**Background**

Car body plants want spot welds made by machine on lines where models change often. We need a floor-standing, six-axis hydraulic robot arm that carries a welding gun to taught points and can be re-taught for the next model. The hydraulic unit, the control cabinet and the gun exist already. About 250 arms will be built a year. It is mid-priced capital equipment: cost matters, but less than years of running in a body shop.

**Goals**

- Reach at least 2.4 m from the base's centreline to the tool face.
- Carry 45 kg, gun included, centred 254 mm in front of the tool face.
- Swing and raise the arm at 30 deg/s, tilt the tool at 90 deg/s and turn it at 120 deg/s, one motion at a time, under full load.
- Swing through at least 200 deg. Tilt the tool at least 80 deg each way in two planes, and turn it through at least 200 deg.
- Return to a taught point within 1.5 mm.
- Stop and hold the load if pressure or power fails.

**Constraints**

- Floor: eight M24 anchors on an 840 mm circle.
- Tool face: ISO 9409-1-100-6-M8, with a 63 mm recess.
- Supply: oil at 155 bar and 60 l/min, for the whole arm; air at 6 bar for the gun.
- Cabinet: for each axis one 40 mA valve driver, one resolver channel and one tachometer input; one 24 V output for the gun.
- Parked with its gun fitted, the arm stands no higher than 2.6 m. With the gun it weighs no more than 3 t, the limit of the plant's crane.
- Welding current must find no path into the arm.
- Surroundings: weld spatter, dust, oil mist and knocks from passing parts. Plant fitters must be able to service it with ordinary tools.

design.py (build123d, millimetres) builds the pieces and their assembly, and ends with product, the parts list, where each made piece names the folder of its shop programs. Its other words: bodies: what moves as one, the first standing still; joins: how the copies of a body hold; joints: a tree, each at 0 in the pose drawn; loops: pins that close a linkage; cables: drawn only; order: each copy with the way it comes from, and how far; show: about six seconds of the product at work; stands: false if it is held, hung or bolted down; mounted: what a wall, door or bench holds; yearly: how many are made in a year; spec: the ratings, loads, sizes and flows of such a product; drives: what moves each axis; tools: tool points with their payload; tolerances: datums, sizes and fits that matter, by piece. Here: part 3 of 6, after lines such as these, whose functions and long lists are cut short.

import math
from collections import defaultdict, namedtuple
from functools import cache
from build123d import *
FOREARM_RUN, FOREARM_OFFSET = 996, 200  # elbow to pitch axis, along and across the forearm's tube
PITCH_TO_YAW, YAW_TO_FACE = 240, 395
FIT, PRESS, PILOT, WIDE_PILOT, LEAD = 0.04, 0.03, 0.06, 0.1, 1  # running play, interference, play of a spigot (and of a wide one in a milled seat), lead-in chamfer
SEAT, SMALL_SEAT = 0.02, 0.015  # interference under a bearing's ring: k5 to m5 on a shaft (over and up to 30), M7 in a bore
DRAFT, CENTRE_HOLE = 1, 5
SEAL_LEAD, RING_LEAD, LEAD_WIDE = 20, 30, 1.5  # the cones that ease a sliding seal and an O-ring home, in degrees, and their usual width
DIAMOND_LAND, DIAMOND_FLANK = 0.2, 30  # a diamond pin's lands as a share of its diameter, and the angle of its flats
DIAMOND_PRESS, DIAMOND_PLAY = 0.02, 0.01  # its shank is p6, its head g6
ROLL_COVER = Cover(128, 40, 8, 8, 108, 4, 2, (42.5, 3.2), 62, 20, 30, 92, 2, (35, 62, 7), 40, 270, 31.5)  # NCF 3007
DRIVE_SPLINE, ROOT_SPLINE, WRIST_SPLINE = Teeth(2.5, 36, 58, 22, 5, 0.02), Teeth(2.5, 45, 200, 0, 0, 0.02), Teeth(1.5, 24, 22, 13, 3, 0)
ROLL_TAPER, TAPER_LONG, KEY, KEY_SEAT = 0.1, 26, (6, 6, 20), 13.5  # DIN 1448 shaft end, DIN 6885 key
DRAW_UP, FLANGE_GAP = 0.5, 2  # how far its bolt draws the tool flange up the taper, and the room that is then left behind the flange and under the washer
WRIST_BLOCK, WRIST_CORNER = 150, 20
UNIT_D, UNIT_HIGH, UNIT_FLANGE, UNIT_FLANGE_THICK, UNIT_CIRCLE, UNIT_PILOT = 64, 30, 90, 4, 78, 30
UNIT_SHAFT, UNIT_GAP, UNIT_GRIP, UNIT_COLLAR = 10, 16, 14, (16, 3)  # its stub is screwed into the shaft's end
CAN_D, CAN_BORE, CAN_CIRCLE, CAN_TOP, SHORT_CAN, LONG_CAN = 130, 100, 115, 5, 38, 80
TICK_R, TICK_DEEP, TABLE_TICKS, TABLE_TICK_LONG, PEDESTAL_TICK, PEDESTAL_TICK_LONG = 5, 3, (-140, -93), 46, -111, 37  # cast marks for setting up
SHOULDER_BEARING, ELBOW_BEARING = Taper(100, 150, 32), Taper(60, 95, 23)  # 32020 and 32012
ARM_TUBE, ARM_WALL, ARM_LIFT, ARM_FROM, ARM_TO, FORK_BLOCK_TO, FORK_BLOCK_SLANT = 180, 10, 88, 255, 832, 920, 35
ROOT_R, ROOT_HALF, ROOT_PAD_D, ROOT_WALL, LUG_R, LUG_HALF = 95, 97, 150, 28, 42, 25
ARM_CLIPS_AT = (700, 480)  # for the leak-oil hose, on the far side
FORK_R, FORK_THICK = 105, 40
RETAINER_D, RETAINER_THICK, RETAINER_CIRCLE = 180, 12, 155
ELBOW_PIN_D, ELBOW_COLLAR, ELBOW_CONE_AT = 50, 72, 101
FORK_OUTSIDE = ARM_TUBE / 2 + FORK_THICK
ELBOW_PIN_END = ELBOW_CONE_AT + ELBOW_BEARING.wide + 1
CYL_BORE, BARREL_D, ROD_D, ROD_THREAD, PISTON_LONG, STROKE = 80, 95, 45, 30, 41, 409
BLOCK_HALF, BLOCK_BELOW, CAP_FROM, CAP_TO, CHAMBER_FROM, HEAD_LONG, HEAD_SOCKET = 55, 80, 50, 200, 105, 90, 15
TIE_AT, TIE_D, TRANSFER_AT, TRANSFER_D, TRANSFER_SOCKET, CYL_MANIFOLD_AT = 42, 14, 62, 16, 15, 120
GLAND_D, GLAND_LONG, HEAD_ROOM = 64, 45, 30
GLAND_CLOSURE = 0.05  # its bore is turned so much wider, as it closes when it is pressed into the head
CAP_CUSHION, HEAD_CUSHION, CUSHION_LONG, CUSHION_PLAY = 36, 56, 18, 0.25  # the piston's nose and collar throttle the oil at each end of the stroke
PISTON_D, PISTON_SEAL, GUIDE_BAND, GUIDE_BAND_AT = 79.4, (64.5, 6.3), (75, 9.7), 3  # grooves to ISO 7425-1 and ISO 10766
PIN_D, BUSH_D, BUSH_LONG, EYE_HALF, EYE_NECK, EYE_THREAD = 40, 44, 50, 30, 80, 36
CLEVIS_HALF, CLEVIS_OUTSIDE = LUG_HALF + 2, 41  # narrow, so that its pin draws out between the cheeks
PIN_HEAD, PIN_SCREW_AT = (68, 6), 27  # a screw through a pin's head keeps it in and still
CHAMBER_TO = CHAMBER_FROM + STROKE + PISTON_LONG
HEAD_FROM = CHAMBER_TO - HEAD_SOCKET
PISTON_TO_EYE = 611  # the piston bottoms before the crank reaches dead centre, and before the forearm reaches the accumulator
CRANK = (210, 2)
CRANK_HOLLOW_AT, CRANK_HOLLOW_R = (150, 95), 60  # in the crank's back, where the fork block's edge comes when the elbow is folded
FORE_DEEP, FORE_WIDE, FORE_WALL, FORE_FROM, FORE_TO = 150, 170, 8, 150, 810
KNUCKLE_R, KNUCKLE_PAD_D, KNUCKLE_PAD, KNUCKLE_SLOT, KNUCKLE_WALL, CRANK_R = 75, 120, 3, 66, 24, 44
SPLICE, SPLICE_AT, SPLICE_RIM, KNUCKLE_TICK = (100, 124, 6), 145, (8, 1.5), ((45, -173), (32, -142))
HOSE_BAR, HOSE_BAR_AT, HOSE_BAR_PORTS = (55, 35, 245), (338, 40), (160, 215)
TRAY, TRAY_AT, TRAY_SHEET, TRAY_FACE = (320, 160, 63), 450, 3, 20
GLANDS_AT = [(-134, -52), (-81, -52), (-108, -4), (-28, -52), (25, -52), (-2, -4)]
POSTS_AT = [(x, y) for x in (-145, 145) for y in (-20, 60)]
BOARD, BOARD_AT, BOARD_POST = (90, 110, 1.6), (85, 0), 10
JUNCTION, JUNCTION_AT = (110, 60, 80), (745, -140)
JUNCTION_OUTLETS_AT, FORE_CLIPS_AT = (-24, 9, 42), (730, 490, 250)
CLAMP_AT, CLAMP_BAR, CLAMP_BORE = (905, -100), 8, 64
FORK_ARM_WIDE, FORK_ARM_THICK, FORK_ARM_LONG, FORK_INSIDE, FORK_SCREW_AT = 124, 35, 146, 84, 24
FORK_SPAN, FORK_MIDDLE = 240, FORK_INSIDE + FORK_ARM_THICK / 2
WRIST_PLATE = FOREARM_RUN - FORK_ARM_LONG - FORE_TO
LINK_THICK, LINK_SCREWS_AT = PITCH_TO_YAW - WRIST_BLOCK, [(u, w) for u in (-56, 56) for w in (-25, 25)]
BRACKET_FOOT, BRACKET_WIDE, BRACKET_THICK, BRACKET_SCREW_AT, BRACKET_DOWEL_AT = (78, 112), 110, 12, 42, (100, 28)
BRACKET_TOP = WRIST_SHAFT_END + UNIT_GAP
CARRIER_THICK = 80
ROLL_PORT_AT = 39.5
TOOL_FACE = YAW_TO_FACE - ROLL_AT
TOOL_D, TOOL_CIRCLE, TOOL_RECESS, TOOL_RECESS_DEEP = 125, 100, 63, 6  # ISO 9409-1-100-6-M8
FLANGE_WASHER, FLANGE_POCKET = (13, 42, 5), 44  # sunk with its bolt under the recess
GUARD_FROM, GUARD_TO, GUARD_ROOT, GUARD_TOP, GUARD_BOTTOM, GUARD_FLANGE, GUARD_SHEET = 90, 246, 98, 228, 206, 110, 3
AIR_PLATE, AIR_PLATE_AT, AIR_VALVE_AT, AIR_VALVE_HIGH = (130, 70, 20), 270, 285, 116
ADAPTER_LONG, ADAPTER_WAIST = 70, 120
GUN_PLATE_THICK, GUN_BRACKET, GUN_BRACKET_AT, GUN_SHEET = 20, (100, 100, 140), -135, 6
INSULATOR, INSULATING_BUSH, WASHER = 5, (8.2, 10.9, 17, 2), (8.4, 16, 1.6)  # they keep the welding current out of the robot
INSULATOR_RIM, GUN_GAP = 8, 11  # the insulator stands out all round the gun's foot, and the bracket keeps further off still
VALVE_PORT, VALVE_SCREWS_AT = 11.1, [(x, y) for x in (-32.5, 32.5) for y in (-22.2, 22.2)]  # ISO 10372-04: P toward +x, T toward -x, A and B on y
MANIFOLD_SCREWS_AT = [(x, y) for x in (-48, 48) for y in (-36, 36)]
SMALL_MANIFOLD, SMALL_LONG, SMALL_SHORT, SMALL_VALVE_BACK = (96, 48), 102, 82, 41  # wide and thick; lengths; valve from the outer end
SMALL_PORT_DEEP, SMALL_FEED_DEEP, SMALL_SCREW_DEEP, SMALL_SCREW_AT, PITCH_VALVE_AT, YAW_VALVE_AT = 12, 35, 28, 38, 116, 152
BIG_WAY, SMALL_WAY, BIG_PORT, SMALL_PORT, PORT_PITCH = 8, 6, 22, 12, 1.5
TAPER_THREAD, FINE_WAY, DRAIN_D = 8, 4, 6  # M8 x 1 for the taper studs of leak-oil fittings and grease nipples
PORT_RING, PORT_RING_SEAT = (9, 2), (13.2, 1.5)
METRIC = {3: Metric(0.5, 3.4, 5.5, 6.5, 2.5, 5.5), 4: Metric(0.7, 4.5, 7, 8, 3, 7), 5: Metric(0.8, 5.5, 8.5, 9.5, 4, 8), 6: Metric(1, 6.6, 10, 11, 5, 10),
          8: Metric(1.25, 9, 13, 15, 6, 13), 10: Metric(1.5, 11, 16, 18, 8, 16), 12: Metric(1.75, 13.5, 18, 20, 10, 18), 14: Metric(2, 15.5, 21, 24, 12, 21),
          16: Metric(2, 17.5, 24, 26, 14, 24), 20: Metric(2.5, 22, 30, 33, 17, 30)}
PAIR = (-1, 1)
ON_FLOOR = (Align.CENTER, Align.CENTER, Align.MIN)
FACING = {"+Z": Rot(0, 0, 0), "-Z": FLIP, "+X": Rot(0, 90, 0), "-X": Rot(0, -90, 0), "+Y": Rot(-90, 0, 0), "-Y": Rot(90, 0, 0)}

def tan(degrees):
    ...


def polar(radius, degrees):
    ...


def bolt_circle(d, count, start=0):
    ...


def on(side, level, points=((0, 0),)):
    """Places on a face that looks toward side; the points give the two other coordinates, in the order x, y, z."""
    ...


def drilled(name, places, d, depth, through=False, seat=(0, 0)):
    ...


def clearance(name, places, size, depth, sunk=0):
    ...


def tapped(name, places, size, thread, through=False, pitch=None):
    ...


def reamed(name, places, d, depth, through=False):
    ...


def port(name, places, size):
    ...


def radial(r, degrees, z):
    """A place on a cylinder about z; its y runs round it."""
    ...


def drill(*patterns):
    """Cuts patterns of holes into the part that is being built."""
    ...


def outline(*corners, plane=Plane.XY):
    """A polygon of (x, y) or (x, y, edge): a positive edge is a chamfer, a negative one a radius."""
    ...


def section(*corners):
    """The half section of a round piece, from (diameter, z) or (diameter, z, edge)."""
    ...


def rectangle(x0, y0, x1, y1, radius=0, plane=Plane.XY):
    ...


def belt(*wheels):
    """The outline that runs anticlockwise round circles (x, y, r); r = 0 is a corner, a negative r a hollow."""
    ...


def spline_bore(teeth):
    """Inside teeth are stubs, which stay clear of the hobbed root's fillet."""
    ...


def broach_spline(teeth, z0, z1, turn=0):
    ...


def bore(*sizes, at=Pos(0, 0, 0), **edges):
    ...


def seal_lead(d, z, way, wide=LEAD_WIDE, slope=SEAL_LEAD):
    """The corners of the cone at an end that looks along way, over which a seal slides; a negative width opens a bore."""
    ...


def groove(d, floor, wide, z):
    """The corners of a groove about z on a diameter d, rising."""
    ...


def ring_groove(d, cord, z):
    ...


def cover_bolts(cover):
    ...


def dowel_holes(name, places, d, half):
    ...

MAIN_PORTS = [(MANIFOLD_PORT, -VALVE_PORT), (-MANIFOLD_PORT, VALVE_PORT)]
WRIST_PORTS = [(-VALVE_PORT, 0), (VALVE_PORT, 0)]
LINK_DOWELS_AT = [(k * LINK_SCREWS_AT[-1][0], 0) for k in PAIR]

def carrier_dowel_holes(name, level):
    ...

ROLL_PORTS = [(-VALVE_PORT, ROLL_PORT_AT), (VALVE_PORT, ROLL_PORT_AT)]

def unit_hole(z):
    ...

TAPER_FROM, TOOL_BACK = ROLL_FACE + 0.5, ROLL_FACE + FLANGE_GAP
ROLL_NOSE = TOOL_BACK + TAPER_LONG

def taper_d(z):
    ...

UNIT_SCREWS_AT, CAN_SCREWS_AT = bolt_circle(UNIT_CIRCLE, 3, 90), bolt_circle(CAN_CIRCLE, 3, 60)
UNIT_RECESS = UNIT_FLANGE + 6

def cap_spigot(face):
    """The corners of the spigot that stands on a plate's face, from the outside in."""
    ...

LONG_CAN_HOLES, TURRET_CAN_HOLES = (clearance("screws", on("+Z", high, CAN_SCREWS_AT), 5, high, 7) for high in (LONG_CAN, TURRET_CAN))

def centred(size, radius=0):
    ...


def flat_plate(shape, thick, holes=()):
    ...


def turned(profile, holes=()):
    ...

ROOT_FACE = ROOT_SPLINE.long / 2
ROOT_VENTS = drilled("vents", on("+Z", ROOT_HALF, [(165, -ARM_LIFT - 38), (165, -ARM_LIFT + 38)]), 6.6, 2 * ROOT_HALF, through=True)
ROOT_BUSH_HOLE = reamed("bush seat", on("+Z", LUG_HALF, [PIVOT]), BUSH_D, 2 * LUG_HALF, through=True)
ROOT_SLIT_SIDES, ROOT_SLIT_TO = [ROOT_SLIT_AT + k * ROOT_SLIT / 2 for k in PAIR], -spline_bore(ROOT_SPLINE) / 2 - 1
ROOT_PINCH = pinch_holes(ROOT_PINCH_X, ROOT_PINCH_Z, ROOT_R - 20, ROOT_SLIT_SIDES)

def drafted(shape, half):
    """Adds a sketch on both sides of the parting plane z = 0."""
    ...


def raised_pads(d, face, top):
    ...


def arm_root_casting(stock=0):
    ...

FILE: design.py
def arm_root_room(prints=0):
    half = ROOT_HALF - ROOT_WALL
    with BuildPart() as room:
        extrude(belt((ARM_FROM + 10 + prints, -ARM_LIFT - half, 0), (ARM_FROM + 10 + prints, half - ARM_LIFT, 0), (125, half - ARM_LIFT - 20, 20), (50, -ARM_LIFT - half + 35, 35)), half, both=True)
        fillet([e for e in room.edges().filter_by(Plane.XY) if e.center().X < ARM_FROM + prints], 12)
    return room.part


def make_arm_root():
    with BuildPart() as root:
        add(arm_root_casting())
        add(arm_root_room(), mode=Mode.SUBTRACT)
        with Locations((ARM_FROM + 10, 0, 0)):
            Box(20, 4 * ARM_TUBE, 2 * ARM_TUBE, mode=Mode.SUBTRACT)
        bore(spline_bore(ROOT_SPLINE), ROOT_FACE, -ROOT_FACE, both=True)
        broach_spline(ROOT_SPLINE, -ROOT_FACE, ROOT_FACE)
        extrude(rectangle(-ROOT_R - 5, ROOT_SLIT_SIDES[0], ROOT_SLIT_TO, ROOT_SLIT_SIDES[1]), ROOT_FACE, both=True, mode=Mode.SUBTRACT)
        drill(ROOT_VENTS, ROOT_BUSH_HOLE, *ROOT_PINCH)
    return root.part


def box_tube(deep, wide, wall, start, end, holes):
    with BuildPart() as tube:
        with BuildSketch(Plane.YZ.offset(start)):
            RectangleRounded(deep, wide, 2 * wall)
            RectangleRounded(deep - 2 * wall, wide - 2 * wall, wall, mode=Mode.SUBTRACT)
        extrude(amount=end - start)
        drill(*holes)
    return tube.part


def clip_holes(wide, wall, xs):
    return tapped("clip screws", on("-Z", -wide / 2, [(x, 0) for x in xs]), 5, wall, through=True)


ARM_CLIP_HOLES = clip_holes(ARM_TUBE, ARM_WALL, ARM_CLIPS_AT)


def make_arm_tube():
    return box_tube(ARM_TUBE, ARM_TUBE, ARM_WALL, ARM_FROM, ARM_TO, [ARM_CLIP_HOLES])


def fork_block_outline():
    half = ARM_TUBE / 2
    slant = half * tan(FORK_BLOCK_SLANT)
    return outline((ARM_TO, -half), (FORK_BLOCK_TO + slant, -half, -25), (FORK_BLOCK_TO - slant, half), (ARM_TO, half))


def make_fork_block():
    """It closes the tube and ties the fork plates together against their bearings' thrust."""
    with BuildPart() as block:
        extrude(fork_block_outline(), ARM_TUBE / 2, both=True)
    return block.part


RETAINER_SCREWS_AT = bolt_circle(RETAINER_CIRCLE, 4, 35)
FORK_HOLES = tapped("retainer screws", on("+Z", FORK_THICK, RETAINER_SCREWS_AT), 8, FORK_THICK, through=True)


def fork_plate_outline():
    return belt((0, 0, FORK_R), (-215, -22, 10), (-140, -138, 25), (-40, -98, 60))


def make_fork_plate():
    with BuildPart() as plate:
        extrude(fork_plate_outline(), FORK_THICK)
        bore(ELBOW_BEARING.d, FORK_THICK, 0, both=True)
        drill(FORK_HOLES)
    return plate.part


RETAINER_SEAT = ELBOW_PIN_END + UNIT_GAP - FORK_OUTSIDE
RETAINER_HOLES = [clearance("fork screws", on("+Z", RETAINER_THICK, RETAINER_SCREWS_AT), 8, RETAINER_THICK, 8), tapped("unit screws", on("+Z", RETAINER_SEAT, UNIT_SCREWS_AT), 4, RETAINER_SEAT, through=True)]
RETAINER_GREASE_AT = 38
RETAINER_GREASE = [tapped("grease", [radial(RETAINER_D / 2, 180, RETAINER_THICK / 2)], 6, 8)._replace(depth=RETAINER_D / 2 - RETAINER_GREASE_AT + 2),
                   drilled("grease way", on("-Z", 0, [(-RETAINER_GREASE_AT, 0)]), FINE_WAY, RETAINER_THICK / 2)]


def retainer_section():
    """Its nose is faced to suit at assembly: that centres the knuckle and preloads the bearings."""
    nose, d = ELBOW_CONE_AT + ELBOW_BEARING.wide - FORK_OUTSIDE, ELBOW_BEARING.d - PILOT
    return section((d - 10, nose, 0.5), (d, nose, LEAD), (d, 0), (RETAINER_D, 0, 0.5), (RETAINER_D, RETAINER_THICK, 2), *cap_spigot(RETAINER_THICK), (UNIT_RECESS, RETAINER_SEAT),
                   (UNIT_PILOT + PILOT, RETAINER_SEAT, 0.5), (UNIT_PILOT + PILOT, 0), (d - 10, 0))


def make_elbow_retainer():
    return turned(retainer_section(), [*RETAINER_HOLES, *RETAINER_GREASE])


KNUCKLE_FACE = FORE_WIDE / 2 + KNUCKLE_PAD


def elbow_pin_section():
    d, seat, inner = ELBOW_PIN_D + 2 * PRESS, ELBOW_BEARING.bore + SEAT, KNUCKLE_SLOT / 2 + 1
    return section((0, inner), (d, inner, 1.5), (d, KNUCKLE_FACE), (ELBOW_COLLAR, KNUCKLE_FACE, 0.5), (ELBOW_COLLAR, ELBOW_CONE_AT, LEAD), (seat, ELBOW_CONE_AT),
                   (seat, ELBOW_PIN_END, LEAD), (0, ELBOW_PIN_END))


def make_elbow_pin():
    return turned(elbow_pin_section(), [unit_hole(ELBOW_PIN_END)])


# ======== Elbow cylinder. Round pieces lie along their own z, which ALONG turns into the cylinder's x.
ALONG = FACING["+X"]
TIES_AT = [(a, b) for a in (-TIE_AT, TIE_AT) for b in (-TIE_AT, TIE_AT)]

ROD_PORT, CAP_PORT = [(CYL_MANIFOLD_AT + x, z) for x, z in MAIN_PORTS]
CAP_CUSHION_BORE = reamed("cushion", on("+X", CHAMBER_FROM), CAP_CUSHION, CHAMBER_FROM - CAP_PORT[0] + 5)
CYL_CAP_HOLES = {"pin": reamed("pin hole", on("+Z", CLEVIS_OUTSIDE), PIN_D, 2 * CLEVIS_OUTSIDE, through=True),
                 "pin screw": tapped("pin screw", on("+Z", CLEVIS_OUTSIDE, [(PIN_SCREW_AT, 0)]), 6, CLEVIS_OUTSIDE - CLEVIS_HALF, through=True),
                 "ties": tapped("tie rods", on("+X", CAP_TO, TIES_AT), TIE_D, 28),
                 "socket": reamed("transfer tube", on("+X", CAP_TO, [(TRANSFER_AT, ROD_PORT[1])]), TRANSFER_D, TRANSFER_SOCKET + 1),
                 "rod way": drilled("way to the rod side", on("+X", CAP_TO, [(TRANSFER_AT, ROD_PORT[1])]), BIG_WAY, CAP_TO - ROD_PORT[0] + 3),
                 "rod port": drilled("rod side port", on("+Y", BLOCK_BELOW, [ROD_PORT]), BIG_WAY, BLOCK_BELOW - TRANSFER_AT + 2),
                 "cap port": drilled("cap side port", on("+Y", BLOCK_BELOW, [CAP_PORT]), BIG_WAY, BLOCK_BELOW - 9, through=True),
                 "manifold": tapped("manifold screws", on("+Y", BLOCK_BELOW, [(CYL_MANIFOLD_AT + x, z) for x, z in MANIFOLD_SCREWS_AT]), 10, 17)}


def cylinder_cap_outline():
    return belt((CAP_TO, -BLOCK_HALF, 0), (CAP_TO, BLOCK_BELOW, 0), (CAP_FROM, BLOCK_BELOW, 0), (0, 0, LUG_R), (CAP_FROM, -BLOCK_HALF, 0))


def clevis_cuts():
    """What is cut away between and beside the two ears."""
    beyond = BLOCK_HALF + 16
    return [rectangle(-BLOCK_HALF - 12, z0, BLOCK_BELOW + 12, z1, plane=Plane.YZ) for z0, z1 in ((-beyond, -CLEVIS_OUTSIDE), (-CLEVIS_HALF, CLEVIS_HALF), (CLEVIS_OUTSIDE, beyond))]


def socket_lead(socket):
    """The cone at the mouth of a socket, wider than the O-ring that goes in."""
    bore(socket.d, 0, -socket.depth / 2, at=socket.places[0], lead=LEAD_WIDE, slope=RING_LEAD)


def make_cylinder_cap():
    with BuildPart() as cap:
        extrude(cylinder_cap_outline(), BLOCK_HALF, both=True)
        extrude([Pos(CAP_FROM, 0, 0) * cut for cut in clevis_cuts()], 2 * CAP_FROM, dir=(-1, 0, 0), mode=Mode.SUBTRACT)
        bore(BARREL_D, CAP_TO, CHAMBER_FROM, at=ALONG, lead=LEAD_WIDE, slope=RING_LEAD)
        drill(CAP_CUSHION_BORE, *CYL_CAP_HOLES.values())
        socket_lead(CYL_CAP_HOLES["socket"])
    return cap.part


HEAD_ROOM_D, HEAD_PORT_AT, TRANSFER = 72, HEAD_SOCKET + HEAD_ROOM - 10, (-ROD_PORT[1], TRANSFER_AT)
HEAD_HOLES = {"ties": clearance("tie rods", on("-Z", 0, TIES_AT), TIE_D, HEAD_LONG),
              "socket": reamed("transfer tube", on("-Z", 0, [TRANSFER]), TRANSFER_D, TRANSFER_SOCKET + 1),
              "way": drilled("way from the tube", on("-Z", 0, [TRANSFER]), BIG_WAY, HEAD_PORT_AT),
              "plug": port("plug", on("+Y", BLOCK_BELOW, [(TRANSFER[0], HEAD_PORT_AT)]), SMALL_PORT),
              "port": drilled("rod side port", on("+Y", BLOCK_BELOW, [(TRANSFER[0], HEAD_PORT_AT)]), BIG_WAY, BLOCK_BELOW - 30, through=True)}


def cylinder_head_outline():
    return rectangle(-BLOCK_HALF, -BLOCK_HALF, BLOCK_HALF, BLOCK_BELOW, 4)


def make_cylinder_head():
    with BuildPart() as head:
        extrude(cylinder_head_outline(), HEAD_LONG)
        bore(BARREL_D, 0, HEAD_SOCKET, lead=LEAD_WIDE, slope=RING_LEAD)
        bore(HEAD_ROOM_D, HEAD_SOCKET, HEAD_SOCKET + HEAD_ROOM)
        bore(GLAND_D, HEAD_SOCKET + HEAD_ROOM, HEAD_LONG, slope=RING_LEAD)
        drill(*HEAD_HOLES.values())
        socket_lead(HEAD_HOLES["socket"])
    return head.part


def sealed_tube_section(inside, socket_d, outside, long, sockets, cord, mouth, slope):
    """A tube whose ends go into sockets, each with an O-ring; mouth and slope give the cones in its bore."""
    d, (a, b) = socket_d - PILOT, sockets
    return section(*seal_lead(inside, 0, -1, -mouth, slope), (d, 0, 0.5), *ring_groove(d, cord, 7), (d, a + 0.1), (outside, a + 0.1), (outside, long - b - 0.1), (d, long - b - 0.1), *ring_groove(d, cord, long - 7),
                   (d, long, 0.5), *seal_lead(inside, long, 1, -mouth, slope)[::-1])


BARREL_LONG, TRANSFER_LONG, BARREL_CORD, TRANSFER_CORD = CHAMBER_TO - CHAMBER_FROM, HEAD_FROM - CAP_TO + 2 * TRANSFER_SOCKET, 3, 2


def barrel_section():
    return sealed_tube_section(CYL_BORE, BARREL_D, BARREL_D + 2, BARREL_LONG, (CAP_TO - CHAMBER_FROM, HEAD_SOCKET), BARREL_CORD, LEAD_WIDE, SEAL_LEAD)


def make_barrel():
    return turned(barrel_section())


def transfer_tube_section():
    return sealed_tube_section(BIG_WAY, TRANSFER_D, TRANSFER_D + 2, TRANSFER_LONG, (TRANSFER_SOCKET, TRANSFER_SOCKET), TRANSFER_CORD, 0.5, 45)


def make_transfer_tube():
    return turned(transfer_tube_section())


ROD_SEAL, ROD_SEAL_AT, WIPER, WIPER_AT, GLAND_RING_AT = (ROD_D, 55, 7), 24, (ROD_D, 53, 4), 37, 10
GLAND_HOLES = drilled("oil holes", [radial(GLAND_D / 2, 45 + 90 * k, -8) for k in range(4)], SMALL_WAY, (GLAND_D - HEAD_CUSHION) / 2 + 1, through=True)


def gland_section():
    """Its sleeve takes the piston's collar; the oil comes in by the groove round it."""
    d, out, sleeve = ROD_D + PILOT + GLAND_CLOSURE, GLAND_D + 2 * PRESS, HEAD_ROOM_D - PILOT
    grooves = [corner for (_, floor, wide), z in ((WIPER, WIPER_AT), (ROD_SEAL, ROD_SEAL_AT)) for corner in ((d, z + wide + 0.5), (floor, z + wide + 0.5), (floor, z), (d, z))]
    return section((d, -4, LEAD), (HEAD_CUSHION, -4), (HEAD_CUSHION, -HEAD_ROOM, 0.5), (sleeve, -HEAD_ROOM, 0.5), *groove(sleeve, GLAND_D, 12, HEAD_PORT_AT - HEAD_SOCKET - HEAD_ROOM), (sleeve, 0),
                   (out, 0), *ring_groove(out, BARREL_CORD, GLAND_RING_AT), (out, GLAND_LONG, 1.5), (d, GLAND_LONG, 0.5), *grooves)


def make_gland():
    return turned(gland_section(), [GLAND_HOLES])


ROD_FROM, ROD_TO, ROD_END, ROD_RELIEF = PISTON_LONG + CUSHION_LONG, PISTON_TO_EYE - EYE_NECK, EYE_THREAD - 2, 5
PISTON_THREAD = tapped("rod thread", on("+Z", ROD_FROM), ROD_THREAD, EYE_THREAD + 2, pitch=2)  # blind, so that no oil passes along it
PISTON_PIN_HOLES = drilled("holes for a pin spanner", on("-Z", 0, bolt_circle(58, 2)), 8, 8)
GUIDE_BANDS_AT = GUIDE_BAND_AT + GUIDE_BAND[1] / 2, PISTON_LONG - GUIDE_BAND_AT - GUIDE_BAND[1] / 2


def piston_section():
    nose, collar = CAP_CUSHION - CUSHION_PLAY, HEAD_CUSHION - CUSHION_PLAY
    grooves = [*groove(PISTON_D, *GUIDE_BAND, GUIDE_BANDS_AT[0]), *groove(PISTON_D, *PISTON_SEAL, PISTON_LONG / 2), *groove(PISTON_D, *GUIDE_BAND, GUIDE_BANDS_AT[1])]
    return section((0, -CUSHION_LONG), (nose, -CUSHION_LONG, 1.5), (nose, 0), (PISTON_D, 0, 0.5), *grooves, (PISTON_D, PISTON_LONG, 0.5), (collar, PISTON_LONG), (collar, ROD_FROM, 1.5), (0, ROD_FROM))


def make_piston():
    return turned(piston_section(), [PISTON_THREAD, PISTON_PIN_HOLES])


ROD_THREADS = [(ROD_FROM - ROD_RELIEF, ROD_FROM - ROD_END), (ROD_TO + ROD_RELIEF, ROD_TO + ROD_END)]


def rod_section():
    under = ROD_THREAD - 3
    ends = [[*seal_lead(ROD_D, shoulder, way), (under, shoulder), (under, start), (ROD_THREAD, start), (ROD_THREAD, tip, 1.5), (0, tip)] for shoulder, way, (start, tip) in zip((ROD_FROM, ROD_TO), PAIR, ROD_THREADS)]
    return section(*ends[0][::-1], *ends[1])


def make_piston_rod():
    return turned(rod_section())


EYE_HOLES = [reamed("bush seat", on("+Z", EYE_HALF), BUSH_D, 2 * EYE_HALF, through=True), tapped("rod thread", on("-X", -EYE_NECK), ROD_THREAD, EYE_THREAD + 2, pitch=2)]


def rod_eye_outline():
    return belt((0, 0, LUG_R), (-EYE_NECK + 3, EYE_HALF - 3, 3), (-EYE_NECK + 3, 3 - EYE_HALF, 3))


def make_rod_eye():
    with BuildPart() as eye:
        extrude(rod_eye_outline(), EYE_HALF, both=True)
        drill(*EYE_HOLES)
    return eye.part


def clevis_pin_section(half):
    """It is pushed out by hand to change the cylinder."""
    d, (head, high) = PIN_D - FIT, PIN_HEAD
    return section((0, CENTRE_HOLE - half), (2 * CENTRE_HOLE * tan(30), -half), (d, -half, LEAD), (d, half), (head, half, 0.5), (head, half + high, LEAD), (0, half + high))


def pin_screw_hole(half):
    return clearance("keeper screw", on("+Z", half + PIN_HEAD[1], [(PIN_SCREW_AT, 0)]), 6, PIN_HEAD[1])


def make_cap_pin():
    return turned(clevis_pin_section(CLEVIS_OUTSIDE), [pin_screw_hole(CLEVIS_OUTSIDE)])


def make_crank_pin():
    return turned(clevis_pin_section(FORE_WIDE / 2), [pin_screw_hole(FORE_WIDE / 2)])


# ======== Forearm, a weldment of knuckle, tube, splice plates, wrist plate, hose bar and box
FORE_FRONT, FORE_REAR = -FOREARM_OFFSET - FORE_DEEP / 2, FORE_DEEP / 2 - FOREARM_OFFSET
KNUCKLE_VENTS = drilled("vents", on("+Z", FORE_WIDE / 2, [(106, -FOREARM_OFFSET - 30), (106, -FOREARM_OFFSET + 40)]), 6.6, FORE_WIDE, through=True)
KNUCKLE_HOLES = [reamed("elbow pins", on("+Z", KNUCKLE_FACE), ELBOW_PIN_D, 2 * KNUCKLE_FACE, through=True), reamed("crank pin", on("+Z", FORE_WIDE / 2, [CRANK]), PIN_D, FORE_WIDE, through=True),
                 tapped("pin screw", on("+Z", FORE_WIDE / 2, [(CRANK[0] - PIN_SCREW_AT, CRANK[1])]), 6, 14)]
SLOT_FLOOR = -70


def knuckle_casting(stock=0):
    end, front = FORE_FROM + 5, FORE_FRONT - 1.5
    with BuildPart() as knuckle:
        drafted(belt((end, front, 0), (end + 30, FORE_REAR + 20, -30), (*CRANK, CRANK_R), (*CRANK_HOLLOW_AT, -CRANK_HOLLOW_R), (0, 0, KNUCKLE_R), (-48, -105, 25), (10, front + 10, 10)), FORE_WIDE / 2)
        raised_pads(KNUCKLE_PAD_D, FORE_WIDE / 2, KNUCKLE_FACE + stock)
        extrude(-(Pos(0, 0, FORE_WIDE / 2) * belt(*[(*end, TICK_DEEP + 1) for end in KNUCKLE_TICK])), TICK_DEEP / 2, taper=20, mode=Mode.SUBTRACT)
    return knuckle.part


def knuckle_slot():
    front, back, top = -110, CRANK[0] + 80, KNUCKLE_R + 40
    return outline((front, SLOT_FLOOR), (FORE_FROM - 10, SLOT_FLOOR), (FORE_FROM + 20, SLOT_FLOOR - 40), (back, SLOT_FLOOR - 40), (back, top), (front, top))


def knuckle_room():
    """The slot for the rod eye, and the hollow behind the front wall."""
    back, front = FORE_FROM - KNUCKLE_WALL, FORE_FRONT + KNUCKLE_WALL
    with BuildPart() as room:
        extrude(knuckle_slot(), KNUCKLE_SLOT / 2, both=True)
        extrude(rectangle(-20, SLOT_FLOOR - 60, back - 10, SLOT_FLOOR), KNUCKLE_SLOT / 2, both=True)
        extrude(outline((back, front, -12), (back, SLOT_FLOOR - 30, -12), (-48, SLOT_FLOOR - 30, -12), (18, front, -12)), FORE_WIDE / 2 - KNUCKLE_WALL, both=True)
    return room.part


def knuckle_seat():
    """What is milled away for the tube's end."""
    return rectangle(FORE_FROM, FORE_FRONT - 40, FORE_FROM + 80, FORE_REAR + 30, 32)


def make_knuckle():
    with BuildPart() as knuckle:
        add(knuckle_casting())
        add(knuckle_room(), mode=Mode.SUBTRACT)
        extrude(knuckle_seat(), FORE_WIDE, both=True, mode=Mode.SUBTRACT)
        drill(KNUCKLE_VENTS, *KNUCKLE_HOLES)
    return knuckle.part


JUNCTION_SCREWS_AT = [(x, -18) for x in (-35, 35)]
FORE_TUBE_HOLES = tapped("junction block screws", on("+Z", FORE_WIDE / 2, [(JUNCTION_AT[0] + x, JUNCTION_AT[1] + FOREARM_OFFSET + y) for x, y in JUNCTION_SCREWS_AT]), 8, FORE_WALL, through=True)
FORE_CLIP_HOLES = clip_holes(FORE_WIDE, FORE_WALL, FORE_CLIPS_AT)


def make_forearm_tube():
    return box_tube(FORE_DEEP, FORE_WIDE, FORE_WALL, FORE_FROM, FORE_TO, [FORE_TUBE_HOLES, FORE_CLIP_HOLES])


def splice_panel():
    return centred([size - 2 * SPLICE_RIM[0] for size in SPLICE[:2]], 10)


def make_splice_plate():
    with BuildPart() as plate:
        extrude(centred(SPLICE, 10), SPLICE[2])
        extrude(Pos(0, 0, SPLICE[2]) * splice_panel(), -SPLICE_RIM[1], mode=Mode.SUBTRACT)
    return plate.part


FORK_SCREWS_AT = [(side * FORK_MIDDLE, y) for side in (-1, 1) for y in (-FORK_SCREW_AT, FORK_SCREW_AT)]
FORK_DOWELS_AT, FORK_DOWEL = [(side * FORK_MIDDLE, 0) for side in (-1, 1)], (10, 12)
WRIST_PLATE_HOLES = [clearance("fork screws", on("-Z", 0, FORK_SCREWS_AT), 12, WRIST_PLATE, 13), dowel_holes("fork dowels", on("+Z", WRIST_PLATE, FORK_DOWELS_AT), *FORK_DOWEL)]


def wrist_plate_outline():
    with BuildSketch() as sketch:
        RectangleRounded(FORK_SPAN, FORE_DEEP - 2, 12)
        Circle(45, mode=Mode.SUBTRACT)
    return sketch.face()


def make_wrist_plate():
    return flat_plate(wrist_plate_outline(), WRIST_PLATE, WRIST_PLATE_HOLES)


BAR_PORTS = [port("hose ports", on(side, x, [(0, z) for z in HOSE_BAR_PORTS]), BIG_PORT) for side, x in (("-X", -HOSE_BAR[0] / 2), ("+X", HOSE_BAR[0] / 2))]
BAR_WAYS = drilled("oil ways", BAR_PORTS[0].places, 12, HOSE_BAR[0] - 18)


def make_hose_bar():
    return flat_plate(centred(HOSE_BAR), HOSE_BAR[2], [*BAR_PORTS, BAR_WAYS])


def bent_section(long, legs, sheet, radius, plane):
    """A channel whose web lies under y = 0 and whose legs hang down."""
    a, b = long / 2, long / 2 - sheet
    return outline((-a, -legs), (-b, -legs), (-b, -sheet, -radius), (b, -sheet, -radius), (b, -legs), (a, -legs), (a, 0, -radius - sheet), (-a, 0, -radius - sheet), plane=plane)


BOARD_HOLES_AT = [(x * (BOARD[0] / 2 - 5), y * (BOARD[1] / 2 - 5)) for x in (-1, 1) for y in (-1, 1)]
GLAND, TRAY_RADIUS, TRAY_RELIEF, TRAY_SEAM = 20, 3, 3, 0.5
TRAY_HOLES = [drilled("glands", on("+Z", 0, GLANDS_AT), GLAND + 0.5, TRAY_SHEET, through=True), clearance("lid posts", on("+Z", 0, POSTS_AT), 5, TRAY_SHEET),
              clearance("board posts", on("+Z", 0, [(BOARD_AT[0] + x, BOARD_AT[1] + y) for x, y in BOARD_HOLES_AT]), 3, TRAY_SHEET)]
LID_HOLES = clearance("lid posts", on("+Z", TRAY_SHEET, POSTS_AT), 5, TRAY_SHEET)


def make_connection_box():
    corner = TRAY_SHEET + TRAY_RADIUS + TRAY_RELIEF
    with BuildPart() as tray:
        extrude(bent_section(TRAY[0], TRAY[2], TRAY_SHEET, TRAY_RADIUS, Plane.XZ), TRAY[1] / 2 - corner, both=True)
        extrude(bent_section(TRAY[1], TRAY[2], TRAY_SHEET, TRAY_RADIUS, Plane.YZ), TRAY[0] / 2 - corner, both=True)
        x, y = TRAY[0] / 2, TRAY[1] / 2
        for turn in (Rot(0, 0, 0), Rot(0, 0, 180)):  # under the bends the sides meet, and are welded up with the reliefs
            for side in (rectangle(-x, y - TRAY_SHEET, x, y), rectangle(x - TRAY_SHEET, TRAY_SEAM + TRAY_SHEET - y, x, y - TRAY_SHEET - TRAY_SEAM)):
                extrude(turn * Pos(0, 0, -TRAY[2]) * side, TRAY[2] - corner)
        drill(*TRAY_HOLES)
    return tray.part


def box_lid_outline():
    return centred((TRAY[0], TRAY[1] - 2), 4)


def make_box_lid():
    return flat_plate(box_lid_outline(), TRAY_SHEET, [LID_HOLES])


def make_junction_board():
    return flat_plate(centred(BOARD), BOARD[2], [drilled("posts", on("+Z", BOARD[2], BOARD_HOLES_AT), 3.2, BOARD[2], through=True)])


GALLERIES_AT = [(10, 20), (10, 60)]
JUNCTION_INLETS = port("inlets", on("-X", -JUNCTION[0] / 2, GALLERIES_AT), BIG_PORT)
JUNCTION_OUTLETS = port("outlets", on("+Y", JUNCTION[1] / 2, [(x, z) for x in JUNCTION_OUTLETS_AT for _, z in GALLERIES_AT]), SMALL_PORT)
JUNCTION_SCREWS = clearance("screws", on("+Z", JUNCTION[2], JUNCTION_SCREWS_AT), 8, JUNCTION[2])
JUNCTION_HOLES = [JUNCTION_INLETS, drilled("galleries", JUNCTION_INLETS.places, 10, JUNCTION[0] - 13), JUNCTION_OUTLETS, JUNCTION_SCREWS]


def make_junction_block():
    return flat_plate(centred(JUNCTION, 3), JUNCTION[2], JUNCTION_HOLES)


CLAMP_CENTRE, CLAMP_SCREW_AT = (CLAMP_AT[0] - JUNCTION_AT[0], CLAMP_AT[1] - JUNCTION_AT[1]), 43
CLAMP_BAR_HOLES = [clearance("screws", on("+Z", CLAMP_BAR, JUNCTION_SCREWS_AT), 8, CLAMP_BAR),
                   tapped("clamp screws", on("+Z", CLAMP_BAR, [(CLAMP_CENTRE[0], CLAMP_CENTRE[1] + y) for y in (-CLAMP_SCREW_AT, CLAMP_SCREW_AT)]), 6, CLAMP_BAR, through=True)]


def clamp_bar_outline():
    (x0, y0), (x1, y1) = JUNCTION_SCREWS_AT[0], CLAMP_CENTRE
    return belt((x0, y0, 15), (60, y0, 15), (x1, y1 - CLAMP_SCREW_AT, 15), (x1, y1 + CLAMP_SCREW_AT, 15), (x1 - 55, y1 + 10, -25))


def make_clamp_bar():
    return flat_plate(clamp_bar_outline(), CLAMP_BAR, CLAMP_BAR_HOLES)


# ======== Wrist
FORK_ARM_HOLES = [tapped("screws", on("+X", FORK_ARM_LONG, [(y, FORK_ARM_THICK / 2) for y in (-FORK_SCREW_AT, FORK_SCREW_AT)]), 12, 27),
                  dowel_holes("dowel", on("+X", FORK_ARM_LONG, [(0, FORK_ARM_THICK / 2)]), *FORK_DOWEL)]


def fork_arm_outline():
    return belt((0, 0, FORK_ARM_WIDE / 2), (FORK_ARM_LONG, -FORK_ARM_WIDE / 2, 0), (FORK_ARM_LONG, FORK_ARM_WIDE / 2, 0))


def make_fork_arm():
    """Its foot is machined from the finished spline, so that two arms on one rotor stand level."""
    with BuildPart() as arm:
        extrude(fork_arm_outline(), FORK_ARM_THICK)
        bore(spline_bore(WRIST_SPLINE), FORK_ARM_THICK, 0, lead=1.5, both=True)
        broach_spline(WRIST_SPLINE, 0, FORK_ARM_THICK)
        drill(*FORK_ARM_HOLES)
    return arm.part


# The link lies about its middle: the pitch ring on -x, the yaw ring on +x, the pitch axis along z.
LINK_HALF, LINK_SIDE, LINK_AT = LINK_THICK / 2, WRIST_BLOCK / 2, PITCH_TO_YAW / 2
LINK_PITCH_VALVE, LINK_YAW_VALVE, BRACKET_SCREW_X = PITCH_VALVE_AT - LINK_AT, YAW_VALVE_AT - LINK_AT, sum(BRACKET_FOOT) / 2
BRACKET_DOWELS_AT = [(BRACKET_DOWEL_AT[0], k * BRACKET_DOWEL_AT[1]) for k in PAIR]
LINK_HOLES = {"pitch ring": clearance("pitch ring screws", on("+X", LINK_HALF, LINK_SCREWS_AT), 10, LINK_THICK, 16),
              "yaw ring": clearance("yaw ring screws", on("-X", -LINK_HALF, [p[::-1] for p in LINK_SCREWS_AT]), 10, LINK_THICK, 16),
              "pitch ports": drilled("pitch ports", on("-X", -LINK_HALF, WRIST_PORTS), SMALL_WAY, LINK_HALF + LINK_PITCH_VALVE + SMALL_PORT_DEEP + 2, seat=PORT_RING_SEAT),
              "yaw ports": drilled("yaw ports", on("+X", LINK_HALF, [p[::-1] for p in WRIST_PORTS]), SMALL_WAY, LINK_HALF - LINK_YAW_VALVE + SMALL_PORT_DEEP + 2, seat=PORT_RING_SEAT),
              "pitch ways": drilled("pitch galleries", on("+Z", LINK_SIDE, [(LINK_PITCH_VALVE + SMALL_PORT_DEEP, k * VALVE_PORT) for k in PAIR]), SMALL_WAY + 0.5, LINK_SIDE + 2),
              "yaw ways": drilled("yaw galleries", on("+Y", LINK_SIDE, [(LINK_YAW_VALVE - SMALL_PORT_DEEP, k * VALVE_PORT) for k in PAIR]), SMALL_WAY + 0.5, LINK_SIDE + 2),
              "pitch manifold": tapped("pitch manifold screws", on("+Z", LINK_SIDE, [(LINK_PITCH_VALVE + SMALL_SCREW_DEEP, k * SMALL_SCREW_AT) for k in PAIR]), 8, 22),
              "yaw manifold": tapped("yaw manifold screws", on("+Y", LINK_SIDE, [(LINK_YAW_VALVE - SMALL_SCREW_DEEP, k * SMALL_SCREW_AT) for k in PAIR]), 8, 22),
              "pitch bracket": tapped("pitch bracket screws", on("+Z", LINK_SIDE, [(BRACKET_SCREW_X - LINK_AT, k * BRACKET_SCREW_AT) for k in PAIR]), 8, 22),
              "yaw bracket": tapped("yaw bracket screws", on("-Y", -LINK_SIDE, [(LINK_AT - BRACKET_SCREW_X, k * BRACKET_SCREW_AT) for k in PAIR]), 8, 22),
              "pitch dowels": dowel_holes("pitch ring dowels", on("-X", -LINK_HALF, LINK_DOWELS_AT), 8, 8),
              "yaw dowels": dowel_holes("yaw ring dowels", on("+X", LINK_HALF, [p[::-1] for p in LINK_DOWELS_AT]), 8, 8),
              "pitch bracket dowels": dowel_holes("pitch bracket dowels", on("+Z", LINK_SIDE, [(x - LINK_AT, y) for x, y in BRACKET_DOWELS_AT]), 6, 6),
              "yaw bracket dowels": dowel_holes("yaw bracket dowels", on("-Y", -LINK_SIDE, [(LINK_AT - x, y) for x, y in BRACKET_DOWELS_AT]), 6, 6)}


def link_outline():
    return rectangle(-LINK_SIDE, -LINK_SIDE, LINK_SIDE, LINK_SIDE, WRIST_CORNER / 2, Plane.YZ)


def make_wrist_link():
    with BuildPart() as link:
        extrude(link_outline(), LINK_HALF, both=True)
        drill(*LINK_HOLES.values())
    return link.part


BRACKET_HOLES = {"link": clearance("link screws", on("+Z", BRACKET_TOP, [(BRACKET_SCREW_X, k * BRACKET_SCREW_AT) for k in PAIR]), 8, BRACKET_TOP - LINK_SIDE, 9),
                 "dowels": dowel_holes("link dowels", on("-Z", LINK_SIDE, BRACKET_DOWELS_AT), 6, 6),
                 "unit": tapped("unit screws", on("+Z", BRACKET_TOP, UNIT_SCREWS_AT), 4, BRACKET_THICK, through=True),
                 "can": tapped("can screws", [Pos(0, 0, BRACKET_TOP - LONG_CAN) * p for p in LONG_CAN_HOLES.places], 5, BRACKET_THICK, through=True)}


def bracket_outline():
    return belt((0, 0, CAN_D / 2), (BRACKET_FOOT[1] - 6, 6 - BRACKET_WIDE / 2, 6), (BRACKET_FOOT[1] - 6, BRACKET_WIDE / 2 - 6, 6))


def make_feedback_bracket():
    with BuildPart() as bracket:
        extrude(Pos(0, 0, LINK_SIDE) * bracket_outline(), BRACKET_TOP - LINK_SIDE)
        extrude(rectangle(-CAN_D, -CAN_D, BRACKET_FOOT[0], CAN_D), BRACKET_TOP - BRACKET_THICK, mode=Mode.SUBTRACT)
        bore(UNIT_PILOT + PILOT, BRACKET_TOP, BRACKET_TOP - BRACKET_THICK, lead=0.5)
        drill(*BRACKET_HOLES.values())
    return bracket.part


# The carrier lies about the roll axis: z points to the tool, +y to the roll manifold.
CARRIER_VALVE, CARRIER_WAY_D = CARRIER_THICK - SMALL_MANIFOLD[1], 40
GUARD_SCREWS_AT, AIR_SCREWS_AT = [(108, 20), (108, 70)], [(0, 52), (0, 70)]
CARRIER_HOLES = {"fork": clearance("fork screws", on("+Z", CARRIER_THICK, [p[::-1] for p in FORK_SCREWS_AT]), 12, CARRIER_THICK, 13),
                 "dowels": dowel_holes("fork dowels", on("-Z", 0, [p[::-1] for p in FORK_DOWELS_AT]), *FORK_DOWEL),
                 "drive": tapped("actuator bolts", on("+Z", CARRIER_THICK, cover_bolts(ROLL_COVER)), 8, 22),
                 "drive dowels": carrier_dowel_holes("actuator dowels", CARRIER_THICK),
                 "ports": drilled("roll ports", on("+Z", CARRIER_THICK, ROLL_PORTS), SMALL_WAY, SMALL_MANIFOLD[1] - SMALL_PORT_DEEP + 2, seat=PORT_RING_SEAT),
                 "unit": tapped("unit screws", on("-Z", 0, UNIT_SCREWS_AT), 4, 8),
                 "ways": drilled("roll galleries", on("+Y", FORK_SPAN / 2, [(k * VALVE_PORT, CARRIER_VALVE + SMALL_PORT_DEEP) for k in PAIR]), SMALL_WAY + 1, FORK_SPAN / 2 - ROLL_PORT_AT - 1),
                 "manifold": tapped("manifold screws", on("+Y", FORK_SPAN / 2, [(k * SMALL_SCREW_AT, CARRIER_VALVE + SMALL_SCREW_DEEP) for k in PAIR]), 8, 22),
                 "guard": tapped("guard screws", on("-X", -FORK_ARM_WIDE / 2, GUARD_SCREWS_AT), 5, 12),
                 "air": tapped("air valve plate screws", on("-Y", -FORK_SPAN / 2, AIR_SCREWS_AT), 8, 18)}


def carrier_outline():
    return centred((FORK_ARM_WIDE, FORK_SPAN), 4)


def make_roll_carrier():
    with BuildPart() as carrier:
        extrude(carrier_outline(), CARRIER_THICK)
        bore(CARRIER_WAY_D, CARRIER_THICK, 10)
        bore(UNIT_PILOT + PILOT, 0, 10, lead=0.5)
        drill(*CARRIER_HOLES.values())
    return carrier.part


# The guard's bend runs along its y axis; GUARD_TURN takes a point (out from the roll axis, up from the yaw axis) there.
GUARD_SLANT = math.degrees(math.atan((GUARD_TOP - GUARD_BOTTOM) / (GUARD_TO - GUARD_FROM)))
GUARD_EDGE, GUARD_RADIUS = math.hypot(GUARD_TOP - GUARD_BOTTOM, GUARD_TO - GUARD_FROM), 3
GUARD_TURN = Rot(0, 0, GUARD_SLANT) * Pos(-GUARD_TOP, GUARD_FROM)


def on_guard(out, down):
    return tuple((GUARD_TURN * Pos(out, -down)).position)[:2]


GUARD_HOLES = clearance("screws", on("+Z", 0, [on_guard(y, FORK_ARM_LONG + z) for y, z in GUARD_SCREWS_AT]), 5, GUARD_SHEET)


def guard_corners(edge):
    return [(edge, -GUARD_EDGE), (edge, 0), (-20, 0), (*on_guard(GUARD_ROOT, GUARD_FROM + 4), -5), (*on_guard(GUARD_ROOT, GUARD_TO - 4), -5), (-20, -GUARD_EDGE)]


def make_valve_guard():
    t, r = GUARD_SHEET, GUARD_RADIUS
    with BuildPart() as guard:
        extrude(outline(*guard_corners(-10)), -t)
        extrude(outline((-10, 0), (-10, -t), (-t, -t, -r), (-t, -GUARD_FLANGE), (0, -GUARD_FLANGE), (0, 0, -r - t), plane=Plane.XZ), GUARD_EDGE)
        drill(GUARD_HOLES)
    return guard.part


AIR_VALVE_SCREWS_AT = [(AIR_VALVE_AT - AIR_PLATE_AT, k * 27) for k in PAIR]
AIR_PLATE_HOLES = [clearance("carrier screws", on("+Z", AIR_PLATE[2], [(FORK_ARM_LONG + z - AIR_PLATE_AT, x) for x, z in AIR_SCREWS_AT]), 8, AIR_PLATE[2]),
                   tapped("valve screws", on("+Z", AIR_PLATE[2], AIR_VALVE_SCREWS_AT), 5, 12)]


def air_plate_outline():
    return rectangle(-AIR_PLATE[0] / 2 - 10, -AIR_PLATE[1] / 2, AIR_PLATE[0] / 2 - 10, AIR_PLATE[1] / 2, 8)


def make_air_valve_plate():
    return flat_plate(air_plate_outline(), AIR_PLATE[2], AIR_PLATE_HOLES)


TOOL_SCREWS_AT, TOOL_DOWEL_AT = bolt_circle(TOOL_CIRCLE, 6, 30), [polar(TOOL_CIRCLE / 2, 0)]
POCKET_FLOOR = ROLL_NOSE + FLANGE_GAP
FLANGE_TAPER = [(taper_d(z + DRAW_UP), z) for z in (TOOL_BACK, POCKET_FLOOR)]
TOOL_HOLES = [tapped("tool screws", on("+Z", TOOL_FACE, TOOL_SCREWS_AT), 8, 22), dowel_holes("tool dowel", on("+Z", TOOL_FACE, TOOL_DOWEL_AT), 8, 8)]
KEYWAY = [(x * KEY[0] / 2, y) for x, y in ((1, 0), (-1, 0), (-1, -KEY_SEAT - KEY[1] - 0.3), (1, -KEY_SEAT - KEY[1] - 0.3))]


def tool_flange_section():
    """It is drawn as its bolt leaves it, 0.05 tight on the rotor's taper; both tapers are ground to one gauge."""
    floor, (mouth, end) = TOOL_FACE - TOOL_RECESS_DEEP, FLANGE_TAPER
    return section(mouth, (TOOL_D, TOOL_BACK, LEAD), (TOOL_D, TOOL_FACE, LEAD), (TOOL_RECESS, TOOL_FACE, LEAD), (TOOL_RECESS, floor), (FLANGE_POCKET, floor, 0.5), (FLANGE_POCKET, POCKET_FLOOR), end)

def make_tool_flange():
    with BuildPart() as flange:
        revolve(tool_flange_section())
        extrude(outline(*KEYWAY, plane=Plane.XY.offset(TOOL_BACK)), POCKET_FLOOR - TOOL_BACK, mode=Mode.SUBTRACT)
        drill(*TOOL_HOLES)
    return flange.part


# ======== What carries the gun; z points away from the tool face
PLATE_DOWELS_AT = bolt_circle(TOOL_CIRCLE, 2)
ADAPTER_HOLES = [clearance("tool screws", on("+Z", ADAPTER_LONG, TOOL_SCREWS_AT), 8, ADAPTER_LONG), dowel_holes("tool dowel", on("-Z", 0, TOOL_DOWEL_AT), 8, 8),
                 dowel_holes("plate dowels", on("+Z", ADAPTER_LONG, PLATE_DOWELS_AT), 8, 8)]
ADAPTER_BORE, ADAPTER_RIM = 50, 16


def adapter_section():
    d, nose = TOOL_RECESS - PILOT, 1 - TOOL_RECESS_DEEP
    return section((ADAPTER_BORE, nose, 0.5), (d, nose, LEAD), (d, 0), (TOOL_D + 4, 0, LEAD), (TOOL_D + 4, ADAPTER_RIM), (ADAPTER_WAIST, ADAPTER_RIM), (ADAPTER_WAIST, ADAPTER_LONG - ADAPTER_RIM),
                   (TOOL_D + 4, ADAPTER_LONG - ADAPTER_RIM), (TOOL_D + 4, ADAPTER_LONG, LEAD), (ADAPTER_BORE, ADAPTER_LONG, 0.5))


def make_gun_adapter():
    return turned(adapter_section(), ADAPTER_HOLES)


GUN_SCREWS_AT, GUN_BRACKET_SCREWS_AT = [(x, y) for x in (-76, 88) for y in (-16, 16)], [(GUN_BRACKET_AT + x, y) for x in (-25, 25) for y in (-22, 22)]
GUN_DOWELS_AT, GUN_DOWEL, GUN_FOOT, BUSH_HOLE = [(-25, 0), (75, 0)], (8, 20), (-84, -26, 100, 26), 11
GUN_DOWEL_SEAT = 8  # in the plate
GUN_PLATE_HOLES = [clearance("tool screws", on("+Z", GUN_PLATE_THICK, TOOL_SCREWS_AT), 8, GUN_PLATE_THICK, 9), drilled("gun screws", on("-Z", 0, GUN_SCREWS_AT), BUSH_HOLE, GUN_PLATE_THICK, through=True),
                   tapped("bracket screws", on("+Z", GUN_PLATE_THICK, GUN_BRACKET_SCREWS_AT), 8, GUN_PLATE_THICK, through=True),
                   dowel_holes("adapter dowels", on("-Z", 0, PLATE_DOWELS_AT), 8, 8), dowel_holes("gun dowels", on("+Z", GUN_PLATE_THICK, GUN_DOWELS_AT), GUN_DOWEL[0], GUN_DOWEL_SEAT)]
INSULATOR_HOLES = [drilled(name, on("+Z", INSULATOR, points), d, INSULATOR, through=True) for name, points, d in (("screws", GUN_SCREWS_AT, METRIC[8].clear), ("dowels", GUN_DOWELS_AT, GUN_DOWEL[0] + 0.2))]
GUN_BRACKET_HOLES = clearance("screws", on("-Z", -GUN_SHEET, [(x - GUN_BRACKET_AT, y) for x, y in GUN_BRACKET_SCREWS_AT]), 8, GUN_SHEET)
GUN_BEND = 8


def gun_plate_outline():
    end = GUN_BRACKET_AT - GUN_BRACKET[0] / 2 + 16
    return belt((0, 0, TOOL_D / 2 + 4), (end, 28, 8), (end, -28, 8), (0, 0, TOOL_D / 2 + 4), (98, -22, 10), (98, 22, 10))


def make_gun_plate():
    return flat_plate(gun_plate_outline(), GUN_PLATE_THICK, GUN_PLATE_HOLES)


def round_gun_foot(gap, radius):
    x0, y0, x1, y1 = GUN_FOOT
    return rectangle(x0 - gap, y0 - gap, x1 + gap, y1 + gap, radius)


def insulator_outline():
    return round_gun_foot(INSULATOR_RIM, INSULATOR_RIM)


def make_gun_insulator():
    return flat_plate(insulator_outline(), INSULATOR, INSULATOR_HOLES)


def bracket_notch():
    """The web is cut back round the gun's foot."""
    x0, y0, _, y1 = GUN_FOOT
    return rectangle(x0 - GUN_GAP - GUN_BRACKET_AT, y0 - GUN_GAP, GUN_BRACKET[0] / 2 + 2 * GUN_GAP, y1 + GUN_GAP, INSULATOR_RIM)


def make_gun_bracket():
    with BuildPart() as bracket:
        extrude(bent_section(GUN_BRACKET[1], GUN_BRACKET[2], GUN_SHEET, GUN_BEND, Plane.YZ), GUN_BRACKET[0] / 2, both=True)
        extrude(bracket_notch(), -2 * GUN_SHEET, mode=Mode.SUBTRACT)
        drill(GUN_BRACKET_HOLES)
    return bracket.part


# ======== Bought parts
def hexagon(across, z, high, mode=Mode.ADD):
    extrude(outline(*bolt_circle(across / math.cos(math.pi / 6), 6), plane=Plane.XY.offset(z)), high, mode=mode)


def round_bar(d, z0, z1, place=Pos(0, 0, 0), mode=Mode.ADD):
    with Locations(place * Pos(0, 0, z0)):
        Cylinder(d / 2, z1 - z0, align=ON_FLOOR, mode=mode)


@cache
def make_screw(size, length):
    m = METRIC[size]
    with BuildPart() as screw:
        revolve(section((0, -length), (size, -length, min(0.6, size / 8)), (size, 0), (m.head, 0), (m.head, size, size / 10), (0, size)))
        hexagon(m.key, 0.45 * size, size, Mode.SUBTRACT)
    return screw.part


@cache
def make_bolt(size, length):
    with BuildPart() as bolt:
        revolve(section((0, -length), (size, -length, 0.6), (size, 0), (0, 0)))
        hexagon(METRIC[size].spanner, 0, 0.625 * size)
    return bolt.part


def make_nut(size, across, high):
    with BuildPart() as nut:
        hexagon(across, 0, high)
        round_bar(size, 0, high, mode=Mode.SUBTRACT)
    return nut.part


def make_rod(d, low, high, edge):
    return turned(section((0, low), (d, low, edge), (d, high, edge), (0, high)))


def make_dowel(d, half, over=0):
    return make_rod(d + over, 0, 2 * half, d / 10)


def make_diamond_pin(d, seat, long, over=DIAMOND_PRESS):
    """Its shank is pressed in; its head bears on two lands toward y, and is cut back along x."""
    head, half = d - DIAMOND_PLAY, DIAMOND_LAND * d / 2
    land = math.sqrt((head / 2) ** 2 - half ** 2)
    ridge, tip = half + land * tan(DIAMOND_FLANK), land + half / tan(DIAMOND_FLANK)
    with BuildPart() as pin:
        revolve(section((0, 0), (d + over, 0, d / 10), (d + over, seat), (head, seat), (head, long, d / 10), (0, long)))
        for k in PAIR:
            extrude(outline((0, tip), (k * ridge, 0), (0, -tip), (k * d, -tip), (k * d, tip), plane=Plane.XY.offset(seat)), long, dir=(0, 0, 1), mode=Mode.SUBTRACT)
    return pin.part


def make_ring(inside, outside, long):
    return turned(section((inside, 0), (outside, 0), (outside, long), (inside, long)))


def make_guide_band():
    with BuildPart() as band:
        add(make_ring(GUIDE_BAND[0], CYL_BORE - FIT, GUIDE_BAND[1] - 0.2))
        extrude(rectangle(0, -1.5, CYL_BORE, 1.5), GUIDE_BAND[1], mode=Mode.SUBTRACT)
    return band.part


def make_o_ring(inside, cord):
    with BuildPart() as ring:
        Torus((inside + cord) / 2, cord / 2)
    return ring.part


def make_u_cup(inside, outside, long, spread=0):
    """Its lips face z = 0; spread is how far their diameters stand out before it is fitted."""
    lip = (outside - inside) / 4
    return turned(section((inside - spread, 0), (inside + lip, 0), (inside + 2 * lip, long / 2), (outside - lip, 0), (outside + spread, 0), (outside, long), (inside, long)))


def make_circlip(clip):
    with BuildPart() as ring:
        with BuildSketch():
            with Locations((0, 0.2 * clip.back)):
                Circle(clip.groove / 2 + 0.8 * clip.back)
            with Locations((0, 1 - clip.groove / 2 - clip.lug)):
                Rectangle(2.6 * clip.gap, 2 * clip.lug, align=(Align.CENTER, Align.MIN))
            Circle(clip.groove / 2, mode=Mode.SUBTRACT)
            Rectangle(clip.gap, clip.shaft, align=(Align.CENTER, Align.MAX), mode=Mode.SUBTRACT)
        extrude(amount=clip.thick)
    return ring.part
